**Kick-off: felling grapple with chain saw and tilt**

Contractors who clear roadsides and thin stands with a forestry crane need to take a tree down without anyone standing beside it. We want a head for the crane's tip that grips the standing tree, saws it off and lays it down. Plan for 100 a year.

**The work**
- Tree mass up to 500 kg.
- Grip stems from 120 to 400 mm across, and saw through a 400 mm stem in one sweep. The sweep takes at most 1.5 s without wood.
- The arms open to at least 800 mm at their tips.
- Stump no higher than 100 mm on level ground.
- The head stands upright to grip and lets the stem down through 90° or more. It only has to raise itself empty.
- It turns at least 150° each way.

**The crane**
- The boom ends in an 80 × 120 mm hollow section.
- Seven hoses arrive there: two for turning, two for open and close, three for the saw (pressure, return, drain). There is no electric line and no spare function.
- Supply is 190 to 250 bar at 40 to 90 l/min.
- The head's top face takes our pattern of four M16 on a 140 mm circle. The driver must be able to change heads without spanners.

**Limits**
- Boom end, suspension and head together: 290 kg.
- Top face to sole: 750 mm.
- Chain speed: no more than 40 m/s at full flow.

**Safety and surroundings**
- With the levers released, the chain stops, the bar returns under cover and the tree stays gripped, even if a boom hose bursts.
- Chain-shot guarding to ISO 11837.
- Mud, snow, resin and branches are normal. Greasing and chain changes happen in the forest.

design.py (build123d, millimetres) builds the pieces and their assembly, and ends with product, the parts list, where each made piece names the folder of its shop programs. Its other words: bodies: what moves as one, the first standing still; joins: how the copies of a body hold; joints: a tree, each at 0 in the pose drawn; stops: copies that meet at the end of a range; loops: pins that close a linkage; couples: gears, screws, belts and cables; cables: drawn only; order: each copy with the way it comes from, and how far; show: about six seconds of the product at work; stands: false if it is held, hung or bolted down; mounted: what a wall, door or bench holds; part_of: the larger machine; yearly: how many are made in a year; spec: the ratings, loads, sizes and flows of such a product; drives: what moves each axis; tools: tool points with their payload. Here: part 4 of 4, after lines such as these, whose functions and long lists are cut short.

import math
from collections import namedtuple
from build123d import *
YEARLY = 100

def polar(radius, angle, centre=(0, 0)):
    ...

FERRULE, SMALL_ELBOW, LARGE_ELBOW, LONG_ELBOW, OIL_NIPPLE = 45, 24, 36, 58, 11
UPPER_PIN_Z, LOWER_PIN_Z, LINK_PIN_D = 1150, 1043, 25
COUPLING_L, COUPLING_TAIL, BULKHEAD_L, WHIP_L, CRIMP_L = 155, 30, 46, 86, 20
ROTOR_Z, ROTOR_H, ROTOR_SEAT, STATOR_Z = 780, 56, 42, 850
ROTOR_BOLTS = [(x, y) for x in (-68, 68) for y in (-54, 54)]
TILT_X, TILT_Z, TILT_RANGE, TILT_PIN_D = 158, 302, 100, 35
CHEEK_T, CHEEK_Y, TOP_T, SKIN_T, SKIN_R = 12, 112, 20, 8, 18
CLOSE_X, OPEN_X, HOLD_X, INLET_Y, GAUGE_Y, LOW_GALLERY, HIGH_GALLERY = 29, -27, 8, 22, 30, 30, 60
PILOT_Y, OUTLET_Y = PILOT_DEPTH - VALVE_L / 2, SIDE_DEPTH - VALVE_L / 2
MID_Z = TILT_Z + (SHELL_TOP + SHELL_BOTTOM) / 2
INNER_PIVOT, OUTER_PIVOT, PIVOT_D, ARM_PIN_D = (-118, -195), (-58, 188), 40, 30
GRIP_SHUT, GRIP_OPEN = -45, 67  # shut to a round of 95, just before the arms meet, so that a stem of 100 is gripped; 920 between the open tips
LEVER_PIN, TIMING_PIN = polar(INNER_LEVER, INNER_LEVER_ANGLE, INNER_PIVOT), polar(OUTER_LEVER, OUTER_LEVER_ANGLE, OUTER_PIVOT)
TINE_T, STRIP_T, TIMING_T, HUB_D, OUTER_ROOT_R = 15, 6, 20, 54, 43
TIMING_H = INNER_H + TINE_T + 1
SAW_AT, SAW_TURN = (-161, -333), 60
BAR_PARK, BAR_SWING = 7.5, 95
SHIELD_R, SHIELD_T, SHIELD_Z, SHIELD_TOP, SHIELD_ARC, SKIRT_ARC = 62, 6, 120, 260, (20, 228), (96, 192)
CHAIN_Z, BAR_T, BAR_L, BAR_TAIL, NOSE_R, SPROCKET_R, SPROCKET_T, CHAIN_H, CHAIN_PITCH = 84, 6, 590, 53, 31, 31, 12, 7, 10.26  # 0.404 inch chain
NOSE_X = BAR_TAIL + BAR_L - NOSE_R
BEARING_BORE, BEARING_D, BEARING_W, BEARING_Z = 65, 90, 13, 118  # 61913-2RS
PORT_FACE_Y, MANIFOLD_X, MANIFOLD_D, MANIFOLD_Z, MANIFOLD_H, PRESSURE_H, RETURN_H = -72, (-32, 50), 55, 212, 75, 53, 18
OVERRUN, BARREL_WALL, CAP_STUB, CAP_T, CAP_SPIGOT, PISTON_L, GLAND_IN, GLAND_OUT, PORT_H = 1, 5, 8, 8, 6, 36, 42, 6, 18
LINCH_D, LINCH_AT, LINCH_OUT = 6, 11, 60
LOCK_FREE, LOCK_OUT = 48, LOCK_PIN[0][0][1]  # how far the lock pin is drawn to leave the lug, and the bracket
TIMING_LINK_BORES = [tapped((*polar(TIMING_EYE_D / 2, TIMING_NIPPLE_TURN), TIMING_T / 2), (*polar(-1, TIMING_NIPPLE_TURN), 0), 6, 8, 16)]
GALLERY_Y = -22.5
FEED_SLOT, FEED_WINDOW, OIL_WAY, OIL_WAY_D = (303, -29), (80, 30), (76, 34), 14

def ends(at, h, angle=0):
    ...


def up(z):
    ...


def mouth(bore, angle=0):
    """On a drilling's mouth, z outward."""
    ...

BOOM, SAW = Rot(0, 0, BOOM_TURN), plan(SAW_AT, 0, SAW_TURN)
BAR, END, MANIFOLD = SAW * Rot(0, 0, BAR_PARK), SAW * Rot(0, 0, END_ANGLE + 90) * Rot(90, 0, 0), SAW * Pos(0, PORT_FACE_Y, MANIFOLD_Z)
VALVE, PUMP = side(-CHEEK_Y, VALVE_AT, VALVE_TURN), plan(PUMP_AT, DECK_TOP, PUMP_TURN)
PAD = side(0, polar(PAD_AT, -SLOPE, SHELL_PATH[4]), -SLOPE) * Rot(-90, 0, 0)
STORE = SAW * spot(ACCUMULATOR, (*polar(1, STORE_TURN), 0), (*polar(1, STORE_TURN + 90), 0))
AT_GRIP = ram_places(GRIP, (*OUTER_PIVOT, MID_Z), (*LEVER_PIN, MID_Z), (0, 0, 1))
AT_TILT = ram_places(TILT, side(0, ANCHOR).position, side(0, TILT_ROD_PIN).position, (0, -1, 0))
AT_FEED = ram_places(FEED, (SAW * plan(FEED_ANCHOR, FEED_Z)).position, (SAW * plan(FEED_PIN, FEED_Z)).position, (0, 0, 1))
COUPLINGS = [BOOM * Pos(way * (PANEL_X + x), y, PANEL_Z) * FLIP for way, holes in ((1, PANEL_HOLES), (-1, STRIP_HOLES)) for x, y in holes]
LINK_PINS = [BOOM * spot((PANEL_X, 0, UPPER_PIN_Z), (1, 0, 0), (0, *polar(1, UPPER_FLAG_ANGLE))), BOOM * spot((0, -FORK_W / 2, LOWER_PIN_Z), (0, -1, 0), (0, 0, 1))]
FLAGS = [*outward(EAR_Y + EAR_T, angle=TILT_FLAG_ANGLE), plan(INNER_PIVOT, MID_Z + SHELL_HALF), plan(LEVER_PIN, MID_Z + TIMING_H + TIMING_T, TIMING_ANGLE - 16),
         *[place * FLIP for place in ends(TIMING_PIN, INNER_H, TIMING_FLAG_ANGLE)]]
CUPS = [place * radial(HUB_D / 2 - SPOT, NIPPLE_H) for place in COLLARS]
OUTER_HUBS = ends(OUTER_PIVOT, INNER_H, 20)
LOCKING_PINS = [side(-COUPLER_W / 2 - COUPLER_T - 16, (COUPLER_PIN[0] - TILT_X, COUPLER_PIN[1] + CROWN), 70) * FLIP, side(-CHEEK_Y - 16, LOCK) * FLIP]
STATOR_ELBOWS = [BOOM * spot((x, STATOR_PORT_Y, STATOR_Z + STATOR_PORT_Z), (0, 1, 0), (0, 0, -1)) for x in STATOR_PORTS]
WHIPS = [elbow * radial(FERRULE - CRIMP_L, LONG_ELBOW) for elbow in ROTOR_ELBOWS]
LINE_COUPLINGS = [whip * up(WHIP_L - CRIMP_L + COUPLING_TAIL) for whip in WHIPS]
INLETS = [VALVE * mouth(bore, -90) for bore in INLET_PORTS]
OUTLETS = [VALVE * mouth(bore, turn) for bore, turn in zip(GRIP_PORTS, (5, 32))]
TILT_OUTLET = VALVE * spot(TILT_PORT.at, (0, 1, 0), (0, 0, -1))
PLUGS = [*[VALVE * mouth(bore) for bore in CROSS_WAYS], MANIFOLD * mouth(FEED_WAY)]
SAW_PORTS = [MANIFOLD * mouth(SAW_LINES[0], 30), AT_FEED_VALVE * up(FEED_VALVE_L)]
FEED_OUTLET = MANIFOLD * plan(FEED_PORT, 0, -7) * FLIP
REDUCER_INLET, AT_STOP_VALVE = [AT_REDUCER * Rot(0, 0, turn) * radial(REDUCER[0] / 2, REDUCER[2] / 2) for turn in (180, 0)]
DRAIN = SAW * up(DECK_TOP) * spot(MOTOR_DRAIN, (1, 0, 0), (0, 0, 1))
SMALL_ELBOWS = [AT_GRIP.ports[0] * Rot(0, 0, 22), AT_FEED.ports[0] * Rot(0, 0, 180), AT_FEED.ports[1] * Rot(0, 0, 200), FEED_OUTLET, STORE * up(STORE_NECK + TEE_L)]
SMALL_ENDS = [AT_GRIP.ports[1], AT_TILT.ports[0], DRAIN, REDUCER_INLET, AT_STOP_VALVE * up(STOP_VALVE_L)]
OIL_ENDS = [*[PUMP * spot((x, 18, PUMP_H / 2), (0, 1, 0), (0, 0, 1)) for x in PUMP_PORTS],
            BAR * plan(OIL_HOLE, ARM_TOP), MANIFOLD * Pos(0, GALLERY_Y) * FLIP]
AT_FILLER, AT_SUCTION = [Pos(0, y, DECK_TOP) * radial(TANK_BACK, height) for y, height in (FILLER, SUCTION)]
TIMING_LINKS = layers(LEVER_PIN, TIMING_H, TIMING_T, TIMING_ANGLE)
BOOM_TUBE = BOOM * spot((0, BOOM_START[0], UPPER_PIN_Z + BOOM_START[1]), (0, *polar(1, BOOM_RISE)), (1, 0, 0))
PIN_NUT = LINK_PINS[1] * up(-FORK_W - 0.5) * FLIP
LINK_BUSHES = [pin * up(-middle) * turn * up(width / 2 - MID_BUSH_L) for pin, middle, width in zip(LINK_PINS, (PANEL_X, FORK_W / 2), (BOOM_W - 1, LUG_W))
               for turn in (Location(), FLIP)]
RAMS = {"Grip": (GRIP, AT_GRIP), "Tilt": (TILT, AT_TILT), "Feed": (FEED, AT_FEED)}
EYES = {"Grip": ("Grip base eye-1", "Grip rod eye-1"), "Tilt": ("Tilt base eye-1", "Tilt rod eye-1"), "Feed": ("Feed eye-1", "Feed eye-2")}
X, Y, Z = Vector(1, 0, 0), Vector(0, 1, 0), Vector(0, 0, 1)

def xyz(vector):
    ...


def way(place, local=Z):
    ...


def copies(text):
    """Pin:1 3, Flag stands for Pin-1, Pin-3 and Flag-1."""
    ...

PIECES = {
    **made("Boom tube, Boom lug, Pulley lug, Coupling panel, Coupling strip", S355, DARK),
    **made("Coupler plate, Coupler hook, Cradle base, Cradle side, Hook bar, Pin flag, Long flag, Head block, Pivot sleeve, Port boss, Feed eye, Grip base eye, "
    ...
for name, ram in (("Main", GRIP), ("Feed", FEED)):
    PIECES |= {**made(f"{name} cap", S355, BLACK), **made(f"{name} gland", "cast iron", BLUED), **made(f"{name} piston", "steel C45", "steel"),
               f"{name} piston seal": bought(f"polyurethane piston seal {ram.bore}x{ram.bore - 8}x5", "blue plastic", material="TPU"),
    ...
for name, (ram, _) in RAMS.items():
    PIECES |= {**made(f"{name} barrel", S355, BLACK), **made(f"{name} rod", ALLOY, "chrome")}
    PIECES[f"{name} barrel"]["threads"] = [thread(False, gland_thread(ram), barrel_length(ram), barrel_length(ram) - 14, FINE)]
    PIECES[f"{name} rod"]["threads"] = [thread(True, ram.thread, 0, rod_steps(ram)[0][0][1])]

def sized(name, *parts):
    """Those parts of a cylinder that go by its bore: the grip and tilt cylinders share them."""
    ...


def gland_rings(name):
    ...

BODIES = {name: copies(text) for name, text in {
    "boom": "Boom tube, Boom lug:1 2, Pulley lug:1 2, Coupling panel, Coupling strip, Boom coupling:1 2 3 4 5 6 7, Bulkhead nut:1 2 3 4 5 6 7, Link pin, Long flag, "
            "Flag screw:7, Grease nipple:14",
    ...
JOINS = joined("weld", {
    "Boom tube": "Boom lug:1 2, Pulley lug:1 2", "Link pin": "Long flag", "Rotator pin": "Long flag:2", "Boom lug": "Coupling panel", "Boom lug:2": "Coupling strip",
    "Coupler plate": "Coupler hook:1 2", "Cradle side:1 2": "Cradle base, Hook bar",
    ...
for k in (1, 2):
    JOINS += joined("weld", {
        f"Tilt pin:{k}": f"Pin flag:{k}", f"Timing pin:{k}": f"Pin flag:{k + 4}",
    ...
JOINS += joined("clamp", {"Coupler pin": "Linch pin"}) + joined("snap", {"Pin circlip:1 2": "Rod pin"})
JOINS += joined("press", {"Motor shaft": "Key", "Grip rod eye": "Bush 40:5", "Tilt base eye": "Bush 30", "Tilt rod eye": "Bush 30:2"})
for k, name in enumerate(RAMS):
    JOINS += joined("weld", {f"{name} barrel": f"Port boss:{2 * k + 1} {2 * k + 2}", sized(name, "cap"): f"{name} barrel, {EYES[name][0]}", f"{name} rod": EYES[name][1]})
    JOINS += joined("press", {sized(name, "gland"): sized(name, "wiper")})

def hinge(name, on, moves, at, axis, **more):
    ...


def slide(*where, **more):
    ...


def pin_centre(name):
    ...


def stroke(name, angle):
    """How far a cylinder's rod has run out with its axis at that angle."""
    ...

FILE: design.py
UNLOCKED = {"linch pin": LINCH_OUT, "lock pin": LOCK_FREE}
JOINTS = [
    # The link swings freely until it meets boom or rotator; its ranges are the swing of ordinary work
    hinge("link swing", "boom", "link", (0, 0, UPPER_PIN_Z), way(BOOM, X), range=[-25, 25], holds_by="load"),
    hinge("rotator swing", "link", "rotator", (0, 0, LOWER_PIN_Z), way(BOOM, Y), range=[-25, 25], holds_by="load"),
    hinge("rotate", "rotator", "bracket", (0, 0, STATOR_Z + 35), Z),  # the rotator is endless, but the saw's hoses allow about half a turn each way
    hinge("tilt", "bracket", "frame", (TILT_X, 0, TILT_Z), Y, range=[-TILT_RANGE, 0], after=UNLOCKED),
    hinge("grip", "frame", "inner arm", (*INNER_PIVOT, MID_Z), Z, range=[GRIP_SHUT, GRIP_OPEN]),
    hinge("outer arm", "frame", "outer arm", (*OUTER_PIVOT, MID_Z), Z),
    hinge("upper link", "inner arm", "upper link", (*LEVER_PIN, MID_Z), Z),
    hinge("lower link", "upper link", "lower link", (*LEVER_PIN, MID_Z - TIMING_H - TIMING_T / 2), Z),
    hinge("bar swing", "frame", "bar", (*SAW_AT, BEARING_Z + BEARING_W), Z, range=[0, BAR_SWING]),
    hinge("saw", "frame", "sprocket", (*SAW_AT, CHAIN_Z), Z),
    hinge("nose", "bar", "nose", (BAR * Pos(NOSE_X, 0, CHAIN_Z)).position, Z),
    hinge("coupler pin", "bracket", "coupler pin", (LOCKING_PINS[0] * up(CHEEK_Y)).position, Y),  # these two pins float in their holes
    hinge("rod pin", "frame", "rod pin", pin_centre("Tilt"), Y),
    slide("linch pin", "lock pin", "linch pin", (LOCKING_PINS[1] * up(LINCH_AT)).position, way(LOCKING_PINS[1], X), range=[0, LINCH_OUT], comes_out=True),
    slide("lock pin", "bracket", "lock pin", (LOCKING_PINS[1] * up(CHEEK_Y)).position, Y, range=[0, LOCK_OUT], comes_out=True, after={"linch pin": LINCH_OUT}),
]
LOOPS = [{"between": [link, "outer arm"], "at": xyz(place.position), "axis": xyz(Z)} for link, place in zip(("upper link", "lower link"), ends(TIMING_PIN, TIMING_H + TIMING_T / 2))]

for name, on, pushes, *angles in (("Grip", "frame", "upper link", GRIP_OPEN, GRIP_SHUT), ("Tilt", "bracket", "rod pin", TILT_RANGE, 0), ("Feed", "frame", "bar", BAR_SWING, 0)):
    axis, body = RAMS[name][1].axis, name.lower()
    JOINTS += [hinge(f"{body} barrel", on, f"{body} barrel", axis.position, way(axis, Y)),
               slide(f"{body} stroke", f"{body} barrel", f"{body} rod", RAMS[name][1].gland.position, way(axis), range=[stroke(name, angle) for angle in angles],
                     **({"after": UNLOCKED} if name == "Tilt" else {}))]
    LOOPS += [{"between": [f"{body} rod", pushes], "at": xyz(pin_centre(name)), "axis": xyz(way(axis, Y))}]


def put(text, start=None, travel=60, **more):
    return {"put": copies(text), **({"from": xyz(Vector(start).normalized()), "travel": travel} if start is not None else {}), **more}


def led(text, *moves):
    """A way in of several straight moves, from the place outward."""
    return put(text, path=[xyz(move) for move in moves])


def each(name, places, first=1, travel=40):
    """Copies that go in along their own axes."""
    return [put(f"{name}:{first + k}", way(place), travel) for k, place in enumerate(places)]


def group(name, *steps):
    return {"group": name, "steps": list(steps)}


def ram_order(k, name, base_bushes, eye_bush):
    places = RAMS[name][1]
    out, across = way(places.axis), way(places.axis, Y)
    cap, gland, piston, rod_seal, wiper, rod_ring, seal, guide = [
        sized(name, part) for part in ("cap", "gland", "piston", "rod seal", "wiper", "rod O-ring", "piston seal", "guide ring")]
    return [
        group(f"{name} gland set", put(gland), put(rod_seal, out), put(wiper, out), *[put(ring, -out) for ring in reversed(copies(gland_rings(name)))]),
        group(f"{name} piston set", put(piston), put(seal, -out), put(guide, out)),
        group(f"{name} rod set", put(f"{name} rod"), put(EYES[name][1], out), put(eye_bush, across), put(f"@{name} gland set", -out, 300), put(rod_ring, -out),
              put(f"@{name} piston set", -out), put(f"Set screw:{k + 1}", way(places.piston, X))),
        group(f"{name} cylinder", put(f"{name} barrel"), *each("Port boss", places.ports, 2 * k + 1), put(cap, -out), put(EYES[name][0], -out),
              *[put(bush, across * sign) for bush, sign in zip(base_bushes, (1, -1))], put(f"@{name} rod set", out, 260))]


def flagged(name, pin, flag_copy, place):
    return group(name, put(pin), put(flag_copy, way(place)))


BACKWARD, ALONG_BOX, ALONG_BAR = -way(SAW, Y), way(SAW, X), way(BAR, X)
ORDER = [
    *ram_order(0, "Grip", ["Bush 50:3", "Bush 50:4"], "Bush 40:5"), *ram_order(1, "Tilt", ["Bush 30"], "Bush 30:2"), *ram_order(2, "Feed", ["Bush 20"], "Bush 20:2"),
    *[flagged(f"flag pin {k + 1}", pin, f"Pin flag:{k + 1}", FLAGS[k]) for k, pin in enumerate(copies("Tilt pin:1 2, Inner pivot pin, Lever pin, Timing pin:1 2"))],
    *[flagged(f"link pin {k + 1}", pin, f"Long flag:{k + 1}", LINK_PINS[k]) for k, pin in enumerate(("Link pin", "Rotator pin"))],
    group("link", put("Link"), *each("Bush 25", LINK_BUSHES[:2])),
    group("anchor pin", put("Anchor pin"), put("Long flag:3", Y), put("Head block", Y), put("Port plug:1 2", Z)),
    *[step for k, out in ((1, Z), (2, -Z)) for step in (
        group(f"inner tine {k}", put(f"Inner tine:{k}"), put(f"Inner strip:{k}", out), put(f"Inner hub:{k}", out, 100), put(f"Lever boss:{k}", -out),
              put(f"Nipple cup:{k} {k + 2}", way(CUPS[0]))),
        group(f"outer tine {k}", put(f"Outer tine:{k}"), put(f"Outer strip:{k}", out), put(f"Outer hub:{k}", out, 100), put(f"Lever plate:{k}", -out)),
        group(f"timing link {k}", put(f"Timing link:{k}"), put(f"Link bush:{k}", out), *each("Grease nipple", [TIMING_LINKS[0] * mouth(TIMING_LINK_BORES[0])], 15 + k)))],
    group("inner arm", put("@inner tine 2"), put("Inner rung, Inner tip plate", Z), put("@inner tine 1", Z), put("Bush 40:1 3", Z), put("Bush 40:2 4", -Z),
          put("Grease seal", -Z, 20), put("Grease seal:2", Z, 20), *each("Grease nipple", CUPS)),
    group("outer arm", put("@outer tine 2"), put("Outer rung, Outer tip plate", Z), put("@outer tine 1", Z), put("Bush 50", Z), put("Bush 50:2", -Z),
          put("Grease nipple:5 6", way(OUTER_HUBS[0], X))),
    group("arms", put("@outer arm"), put("@timing link 1", -Y), put("@flag pin 5", -Z, 56), put("Flag screw:5", -Z, 20), put("@timing link 2", -Y), put("@flag pin 6", Z, 56),
          put("Flag screw:6, Grease nipple:13", Z, 20), put("Grease nipple:12", -Z, 20),
          put("@Grip cylinder", X, 100), put("Grease nipple:9", -way(AT_GRIP.axis)), put("Grease nipple:10", way(AT_GRIP.axis)),
          put("Small elbow, Small hose end", way(AT_GRIP.ports[0])), put("@inner arm", -Y, 150), put("@flag pin 4", Z, 190), put("Flag screw:4", Z),
          put("End washer", -Z), put("End screw", -Z)),
    group("saw box", put("Saw deck"), put("Deck post, Accumulator lug", -Z), put("Tank front", Z), put("Tank back", Z, 80), put("Filler neck", X), put("Motor shield", Z),
          put("Shield band", way(SAW, Vector(polar(1, sum(SKIRT_ARC) / 2)))),
          put("Saw stay", Z, 90), put("Saw wall, Chain shot guard", -Z), put("Weld nut:1 2", -BACKWARD, 30), put("Saw floor", -Z), put("Skid", -Z)),
    group("carrier", put("Swing arm"), put("Arm post", Z), put("Swing hub", Z), put("Hub screw:1 2 3 4 5 6", -Z), put("Bearing inner ring, Bearing outer ring", Z),
          put("Bearing inner ring:2, Bearing outer ring:2", Z), put("Hub circlip", Z)),
    # The neck stands on its flange on the press table; a sleeve goes through the bores of arm and hub and pushes on the inner rings alone
    group("swing", put("Saw neck"), put("@carrier", -Z), put("Neck circlip", -Z), put("Oil nipple:4", Z)),
    group("feed", put("@Feed cylinder"), put("Small elbow:2 3", way(AT_FEED.ports[0])), put("Feed sleeve:1 2", Z)),
    group("clamp", put("Bar clamp"), put("Tension pin", Z), put("Tension screw", ALONG_BAR)),
    *[group(f"cartridge {k}", put(valve), put(f"Pilot O-ring:{k}", way(VALVE, Y)), put(f"Nose O-ring:{k}", way(VALVE, Y)))
      for k, valve in enumerate(("Pilot check valve", "Sequence valve", "Holding valve"), 1)],
    group("make-up", put("Make-up valve"), put("Make-up O-ring", -Z)),
    group("manifold", put("Saw manifold"), put("@make-up", Z), put("Feed orifice", -Z), put("Small elbow:4, Oil nipple:5", -Z), put("Feed valve", ALONG_BOX),
          put("Large hose end:1 2", ALONG_BOX), put("Pilot plug:6", BACKWARD), put("Port O-ring:1 2", -BACKWARD)),
    group("feed valves", put("Reducing valve"), put("Stop valve", ALONG_BOX), *each("Small hose end", SMALL_ENDS[3:], 4)),
    group("pump", put("Oil pump"), put("Oil nipple:1 2 3", way(OIL_ENDS[0]))),
    group("hood", put("Hood"), put("Hood side", way(END))),
    group("valves", put("Valve block"), *[put(f"@cartridge {k}", -way(VALVE, Y)) for k in (1, 2, 3)], put("Test point, Long elbow, Port plug:3", way(VALVE, Y)),
          *each("Pilot plug", PLUGS[:5])),
    group("far cheek", put("Far cheek"), put("Tilt boss:2", -Y), put("Tilt stop:2, Lock guard", Y)),
    group("cradle", put("Cradle base"), put("Cradle side", -Y), put("Cradle side:2", Y), put("Hook bar", Y, 220)),
    group("bracket", put("Near cheek"), put("Tilt boss", Y), put("Tilt stop", -Y), put("Top plate", Y), put("@far cheek", Y, 100), put("Anchor boss:1 2", X, 200),
          put("Bracket back", X, 220), put("Bracket belly", -X, 220), put("Bush 35", -Y), put("Bush 35:2", Y), put("@valves", -Y), put("Block screw:1 2 3", -Y, 90),
          led("Block elbow", Y * 60, way(VALVE, X) * -50, way(VALVE, Y) * 260), *[led(elbow, Y * 60, way(VALVE, Y) * 260) for elbow in ("Block elbow:2", "Large elbow:5 6")],
          put("@Tilt cylinder", way(AT_TILT.axis), 420), put("@anchor pin", Y, 240), put("Flag screw:9", Y), put("Anchor nipple", -Y), put("Grease nipple:11", way(AT_TILT.axis)),
          led("Breather", way(AT_TILT.ports[1]) * 14, way(AT_TILT.axis) * -150, way(AT_TILT.ports[1]) * 200),
          put("Small hose end:2", way(AT_TILT.ports[0]), 200), put("@cradle", Z), put("Cradle screw:1 2 3 4", Z)),
    group("head", put("Frame shell"), put("Tilt lever:1 2", X), put("Lock lug", X), put("Frame ear:1 2", X), put("@saw box", -Z),
          put("Buffer pad", way(PAD)), put("Pad screw:1 2", way(PAD)), put("Filler plug, Suction tube", X, 80),
          put("Window guard", -X), put("Slot guard, Grommet", Z, 30),
          led("Accumulator", way(STORE) * -24, way(SAW, Vector(-110, 20)), BACKWARD * -300),
          *[led(part, way(STORE) * 14, way(STORE, X) * 300) for part in ("Accumulator nut", "Charging tee", "Small elbow:5")],
          put("Chain fence", -BACKWARD, 260), put("Flag screw:13 14", -Z),
          led("@feed", way(SAW, Vector(-15, 42)), way(SAW, Vector(130, 260))),
          led("@swing", way(SAW, Vector(20, 6)), way(SAW, Vector(38, 20)), BACKWARD * -240), put("Motor case, Motor shaft", Z, 200), put("Motor screw:1 2", Z),
          put("Feed washer", -Z, 140), put("Feed screw", -Z, 170), put("Feed washer:2", Z, 200), put("Feed screw:2", Z),
          put("Key", -Z, 14), put("Sprocket", -Z, 100), put("Bar shim", -BACKWARD, 150), put("Guide bar, Nose wheel", -BACKWARD, 200), put("Saw chain", in_place="wound"),
          led("@clamp", Z * -8, BACKWARD * -150), put("Bar screw:1 2", -Z), put("Chain catcher", -Z), put("Catcher screw", -Z),
          put("Small hose end:3", ALONG_BOX, 15), put("@manifold", BACKWARD, 100), put("Manifold screw:1 2", BACKWARD, 70),
          put("@feed valves", BACKWARD, 100), put("Reducer screw:1 2", Z, 36),
          put("@pump", Z, 30), put("Pump screw:1 2", Z, 30), put("Pump cover", Z, 30), led("Pad screw:3 4", Z * 14, way(PUMP, Y) * -200),
          put("@arms", -X, 260), put("Pivot sleeve", -X), put("Inner shim:1 2", -Y, 90), put("Outer shim:1 2", Y, 100),
          put("@flag pin 3", Z, 270), put("Flag screw:3", Z), put("Outer pivot pin", Z, 270), put("Pivot keeper", X, 100),
          led("Flag screw:10 11 12", Z * -18, X * 120),
          put("@hood", BACKWARD, 160), put("Hood screw:1 2", BACKWARD),
          put("@bracket", (3, 0, 1), 300), put("@flag pin 1", -Y, 100), put("@flag pin 2", Y, 100), put("Flag screw, Grease nipple:7", -Y), put("Flag screw:2, Grease nipple:8", Y),
          put("Rod pin", Y, 180), put("Pin circlip", -Y, 20), put("Pin circlip:2", Y, 20), put("Valve cover", -Y, 90), put("Cover screw:1 2 3", -Y),
          put("Lock pin", Y, 260), put("Linch pin:2", way(LOCKING_PINS[1], X))),
    group("hook", put("Coupler plate"), put("Coupler hook:1 2", -Z)),
    group("rotator", put("Rotator housing, Rotator shaft"), *each("Bush 25", LINK_BUSHES[2:], 3), put("@hook", -Z),
          *[put(f"Rotator nut:{k + 1}", (*at, 0)) for k, at in enumerate(ROTOR_BOLTS)],
          put("Rotator bolt:1 2 3 4", -Z, 90), *each("Large elbow", STATOR_ELBOWS, travel=15)),
    *[group(f"whip {k}", put(f"Whip hose:{k}"), put(f"Rotor elbow:{k}", -way(whip)), put(f"Line coupling:{k}", way(whip))) for k, whip in enumerate(WHIPS, 1)],
    put("Boom tube"), put("Boom lug", way(BOOM, X)), put("Boom lug:2", -way(BOOM, X)), put("Coupling panel", way(BOOM, X)), put("Coupling strip", -way(BOOM, X)),
    put("Pulley lug:1 2", -way(BOOM_TUBE, Y)), put("Boom coupling:5 6 7", -Z, 240), put("@link", -Z, 100), put("@link pin 1", way(LINK_PINS[0]), 130),
    put("Flag screw:7", way(LINK_PINS[0])), put("Grease nipple:14", -way(LINK_PINS[0])), put("Boom coupling:1 2 3 4", -Z, 300), put("Bulkhead nut:1 2 3 4 5 6 7", Z),
    put("@rotator", -Z, 100), put("@link pin 2", way(LINK_PINS[1]), 160), put("Flag screw:8, Grease nipple:15", way(LINK_PINS[1])),
    put("Pin washer", way(PIN_NUT)), put("Pin nut", way(PIN_NUT)),
    put("@head", -X, 260), put("Coupler pin", Y, 230), put("Linch pin", way(LOCKING_PINS[0], X)), put("@whip 1", -Y), put("@whip 2", Y),
]


def tail(body, place, rise=0, length=FERRULE):
    """Where a hose leaves its fitting: a straight one, or an elbow of that rise."""
    return body, (place * (Pos(length, 0, rise) if rise else up(length))).position, way(place, X if rise else Z)


def via(body, *points, frame=Location()):
    """Points, each with the way that the hose runs there."""
    return [(body, (frame * Pos(point[:3])).position, way(frame, Vector(point[3:]))) for point in points]


def hose(d, start, middle, end):
    points = [start, *middle, (end[0], end[1], -end[2])] if start else middle
    return {"d": d, "finish": "black rubber", "through": [[body, xyz(at), xyz(along.normalized())] for body, at, along in points]}


def coupled(k):
    return tail("bracket", LINE_COUPLINGS[k], length=COUPLING_L)


def from_boom(k):
    return tail("boom", COUPLINGS[k], length=COUPLING_L)


RIGHT_LOOP = [(150, 60, 1030, 8, 3, -9), (235, 105, 900, 2, 3, -9), (166, 149, 801, -9, 2, -2), (69, 129, 829, -8, -3, 9)]
LEFT_LOOP = [(-130, 27, 1021, -7, -7, -9), (-161, 16, 907, -4, 5, -9), (-154, 94, 848, 8, 9, -3), (-109, 118, 845, 6, 1, 1)]

# Supply: the crane's hydraulics at 190 to 250 bar, 40 to 90 l/min. Its grapple and saw sections need motor spools, which open both lines to tank
# in neutral. There are no electrics. Letting go of the levers stops the chain, parks the bar and stops the tilt; the grip stays shut.
#   rotator: two lines from the boom, in the left wrap
#   close and open lines: right wrap, through the rotator and two quick couplings to the valve block
#   grip cylinder: close line through the pilot check valve; open line direct
#   tilt cylinder, single-acting: it rises once the arms are open, from the open line through sequence valve, holding valve and orifice.
#     The holding valve keeps the frame (21 bar) up while the arms close, and gives way to a leaning tree at 250 bar. Once the stem is gripped and
#     the close line is held over 115 bar, it lets the frame sink by weight; the oil leaves by the open line, which is then at tank
#   saw motor: pressure, return and drain hoses from the boom, past the rotator; the make-up valve lets it run down
#   feed cylinder, rod side: from the motor's inlet through orifice (7 to 4 l/min, 1.3 s a swing), reducing valve (90 bar) and stop valve, and back the same way.
#     The feed valve holds the motor's return at 80 bar, so that the idling motor gives the feed its pressure
#   its piston side: the accumulator, filled to 22 bar (2760 N) through the charging tee with the bar parked, and at 42 bar with the bar out
#   chain oil: tank (1.4 l, filled with the frame tilted down), pump (stroked by the motor's return), bar
# For chain service the lock pin goes in and the stop valve is shut: the bar then runs out through the valve's check and stays out.
# The saw's pressure coupling is parted, and a loose pin locks the swing hub to the chain-shot guard, before the chain is touched.
# Hoses are compact SAE 100R19 for 280 bar: DN6, DN10 and DN12 bend to radii of about 50, 65 and 90. The saw's three slide between the far cheek and the
# tilt lever, in front of the hinge and away from the crank; their loop behind the bracket gives the slack for the tilt.
# The grip's open line reaches the frame's window through the arch of the near tilt lever.
HOSES = [
    *[hose(17, from_boom(coupling), via("rotator", *loop, frame=BOOM * Pos(aside)), tail("rotator", STATOR_ELBOWS[port], LARGE_ELBOW))
      for coupling, loop, aside, port in ((3, RIGHT_LOOP, (-2, 8, 2), 2), (1, RIGHT_LOOP, (2, -8, -2), 3), (6, LEFT_LOOP, (-2, 6, -6), 1), (5, LEFT_LOOP, (2, -6, 6), 0))],
    *[hose(36, None, via("rotator", *loop, frame=BOOM), None) for loop in (RIGHT_LOOP, LEFT_LOOP)],
    hose(17, coupled(0), via("bracket", (307, -72, 629, 1, 9, -1), (235, 6, 652, -9, -1, 4), (168, -47, 662, -5, -9, -4)),
         tail("bracket", INLETS[1], LARGE_ELBOW)),
    hose(17, coupled(1), via("bracket", (313, 70, 650, 2, -9, 3), (272, -13, 671, -9, -6, -2), (215, -62, 635, -9, -4, -9)),
         tail("bracket", INLETS[0], LARGE_ELBOW)),
    hose(13, tail("bracket", TILT_OUTLET, LONG_ELBOW), via("bracket", (196, -70, 646, 1, 9, 3)), tail("tilt barrel", AT_TILT.ports[0])),
    hose(13, tail("bracket", OUTLETS[0], LARGE_ELBOW), via("bracket", (213, -77, 415, 2, 0, -9), (162, -78, 351, -9, 0, 0))
         + via("frame", (77, -60, 387, -9, 4, 2), (28, -3, 380, -5, 9, -7)), tail("grip barrel", SMALL_ELBOWS[0], SMALL_ELBOW)),
    hose(13, tail("bracket", OUTLETS[1], LARGE_ELBOW), via("bracket", (134, -62, 477, 7, 2, 0), (220, -65, 398, -1, 0, -9), (174, -64, 352, -9, 0, -1))
         + via("frame", (97, -52, 376, -8, 4, 2)), tail("grip barrel", AT_GRIP.ports[1])),
    hose(21, from_boom(4), via("bracket", (-76, -12, 1011, -2, -9, -7), (-40, -108, 920, 7, -3, -9), (106, -128, 815, 9, 0, -7), (286, -127, 674, 9, 1, -4),
                               (360, -30, 628, -1, 9, -2), (261, 57, 626, -9, 0, 2), (126, 60, 548, -3, 2, -9), (100, 72, 447, -1, -2, -9))
         + via("frame", (81, 74, 302, -5, 0, -9), (55, -48, 216, 3, -9, 2), (21, -186, 250, -5, -9, 2)), tail("frame", SAW_PORTS[0])),
    hose(21, from_boom(0), via("bracket", (62, -72, 1020, 0, -3, -9), (78, -104, 900, 3, -2, -9), (150, -104, 805, 9, 0, -6), (306, -101, 691, 9, 0, -4),
                               (384, -14, 628, -1, 9, -4), (277, 80, 621, -8, 0, 2), (148, 83, 534, -1, 2, -9), (124, 85, 455, -5, 0, -9))
         + via("frame", (98, 85, 294, -4, -1, -9), (80, -44, 219, 3, -9, 3), (47, -167, 224, -9, -9, -1)), tail("frame", SAW_PORTS[1])),
    hose(13, from_boom(2), via("bracket", (104, -40, 1010, 0, -4, -9), (118, -78, 880, 3, -2, -9), (180, -76, 795, 9, 0, -6), (297, -73, 695, 9, 1, -6),
                               (343, -18, 656, -1, 9, -3), (276, 32, 636, -9, 0, -1), (158, 48, 555, -3, 2, -9), (121, 59, 445, -1, 2, -8))
         + via("frame", (108, 68, 296, -3, 0, -9), (42, -40, 236, -5, -9, 0), (-5, -180, 222, -5, -9, 1)), tail("frame", DRAIN)),
    hose(12, tail("frame", FEED_OUTLET, SMALL_ELBOW), [], tail("frame", REDUCER_INLET)),
    hose(12, tail("frame", SMALL_ENDS[4]), via("frame", (388, -74, 197, 0, 9, 1), (337, -22, 185, -8, 0, -4), frame=SAW), tail("feed barrel", SMALL_ELBOWS[2], SMALL_ELBOW)),
    hose(12, tail("feed barrel", SMALL_ELBOWS[1], SMALL_ELBOW), via("frame", (451, 34, 124, 9, 4, -2), frame=SAW), tail("frame", SMALL_ELBOWS[4], SMALL_ELBOW)),
    hose(6, tail("frame", AT_SUCTION, length=OIL_NIPPLE), via("frame", (17, 105, 186, 0, 1, 0)), tail("frame", OIL_ENDS[0], length=OIL_NIPPLE)),
    hose(6, tail("frame", OIL_ENDS[1], length=OIL_NIPPLE), via("frame", (8, 130, 194, 0, -9, 1), (22, 50, 202, 0, -1, 0), (0, -160, 210, -2, -9, 0), (-70, -215, 212, -3, -1, 0))
         + via("frame", (*OIL_WAY, 182, 0, 0, -1), (*OIL_WAY, 162, 0, 0, -1), (110, 53, 135, 9, 1, -1), (138, 24, 143, -2, -9, 2), frame=SAW),  # slack for the swing
         tail("bar", OIL_ENDS[3], length=OIL_NIPPLE)),
    hose(6, tail("frame", OIL_ENDS[2], length=OIL_NIPPLE),
         via("frame", (489, 101, 191, -9, -3, 2), (400, 10, 197, -9, -5, 1), (305, -14, 190, -9, -5, -1), (190, -70, 183, -9, -3, 0), (20, -93, 181, -9, -1, 0), frame=SAW),
         tail("frame", OIL_ENDS[4], length=OIL_NIPPLE)),
]


def flow(bar, start, end, bore):
    return {"of": "oil", "bar": bar, "in": xyz(start.position), "out": xyz(end.position), "bore": bore}


FLOWS = [
    *[flow(bar, places.ports[0] * up(-PORT_H), places.piston * up(-8), 5) for bar, (_, places) in zip((250, 250, 42), RAMS.values())],
    *[flow(bar, places.ports[1] * up(-PORT_H), places.gland * Pos(3 - ram.bore / 2, 0, 6), 4) for bar, (ram, places) in ((250, RAMS["Grip"]), (90, RAMS["Feed"]))],
    *[flow(250, VALVE * Pos(start), VALVE * Pos(end), bore) for start, end, bore in (
        ((OPEN_X, INLET_Y, 20), (OPEN_X, OUTLET_Y, 20), 6),  # open line to the grip, and to the sequence valve
        ((OPEN_X, INLET_Y, 20), (OPEN_X, 4, HIGH_GALLERY), 6),
        ((CLOSE_X, INLET_Y, 20), (CLOSE_X, 4, LOW_GALLERY), 6),  # close line to the check, and to the holding valve's pilot
        ((CLOSE_X, INLET_Y, 20), (HOLD_X + 14, PILOT_Y, HIGH_GALLERY), 3))],
    *[flow(250, MANIFOLD * Pos(MANIFOLD_X[1] - 22, GALLERY_Y, z), MANIFOLD * Pos(0, -4, z), 11) for z in (PRESSURE_H, RETURN_H)],
]

WORK_CYCLE = [  # rotate, tilt, grip, bar, saw, seconds
    (-25, 0, GRIP_OPEN, 0, 0, 1),  # open
    (0, 0, 0, 0, 0, 1),  # grip the stem
    (0, 0, 0, BAR_SWING, 3600, 1.3),  # cut
    (0, 0, 0, 0, 3600, 1),  # park the bar
    (30, 90, -20, 0, 3600, 1.5),  # close again: the tree sinks by its weight
    (30, 90, GRIP_OPEN, 0, 3600, 1),  # let go
    (0, 0, GRIP_OPEN, 0, 3600, 1),  # hold the open line: the frame rises
]
SHOW = [*[{"move": {pin: out}, "seconds": 0.3} for pin, out in UNLOCKED.items()],
        *[{"move": {"rotator swing": 0, "rotate": rotate, "tilt stroke": stroke("Tilt", tilt), "grip stroke": stroke("Grip", grip), "feed stroke": stroke("Feed", bar), "saw": saw},
           "seconds": seconds} for rotate, tilt, grip, bar, saw, seconds in WORK_CYCLE],
        *[{"move": {pin: 0}, "seconds": 0.3} for pin in reversed(UNLOCKED)]]

product = {
    "name": "Felling grapple with chain saw and tilt",
    "yearly": YEARLY,
    "pieces": PIECES,
    "bodies": BODIES,
    "joins": JOINS,
    "joints": JOINTS,
    "loops": LOOPS,
    "stops": [{"joint": "tilt", "at": -TILT_RANGE, "between": ["Frame ear-1", "Tilt stop-1"]}, {"joint": "tilt", "at": 0, "between": ["Buffer pad-1", "Bracket belly-1"]},
              {"joint": "bar swing", "at": 0, "between": ["Swing arm-1", "Chain shot guard-1"]}],
    "couples": [{"follows": "nose", "drive": "saw", "between": ["Nose wheel-1", "Sprocket-1"], "belt": "Saw chain-1"}],
    "drives": [  # rated at 190 bar, peak at 250
        {"joint": "rotate", "by": ["Rotator housing-1", "Rotator shaft-1"], "rated": 835, "peak": 1100, "speed": 150},
        {"joint": "tilt stroke", "by": ["Tilt barrel-1", "Main piston-2"], "rated": 53700, "peak": 70600, "speed": 120},  # raises the empty frame, holds a tree: 2690 to 4180 N m
        {"joint": "grip stroke", "by": ["Grip barrel-1", "Main piston-1"], "rated": 53700, "peak": 70600, "speed": 110},  # closing: 2310 to 4290 N m; opening 3/4 of it
        {"joint": "feed stroke", "by": ["Feed barrel-1", "Feed piston-1"], "rated": 3200, "peak": 5700, "speed": 130},  # 90 bar less the accumulator, bar out and parked
        {"joint": "saw", "by": ["Motor case-1", "Motor shaft-1"], "rated": 17, "peak": 26, "speed": 54000},  # 10 cm3, less the feed's 80 bar and 5% of losses
    ],
    "tools": [{"on": "Frame shell-1", "at": [-262, 0, MID_Z], "payload_kg": 500}],  # an estimate: a spruce of 350 at breast height
    "cables": HOSES,
    "order": ORDER,
    "show": SHOW,
    "stands": False,
    "mounted": ["Boom tube-1"],
    "part_of": "forestry crane",
    "spec": {"grams": 258000,
             "mates": [["Top plate-1", "PCD 140"], ["Saw manifold-1", "G1/2"], ["Valve block-1", "G3/8"]],
             "loads": [{"in": "Grip barrel-1", "bar": 250}, {"in": "Tilt barrel-1", "bar": 250}, {"on": "Frame shell-1", "newtons": 5000, "way": [0, 0, -1]}],
             "flows": FLOWS},
}
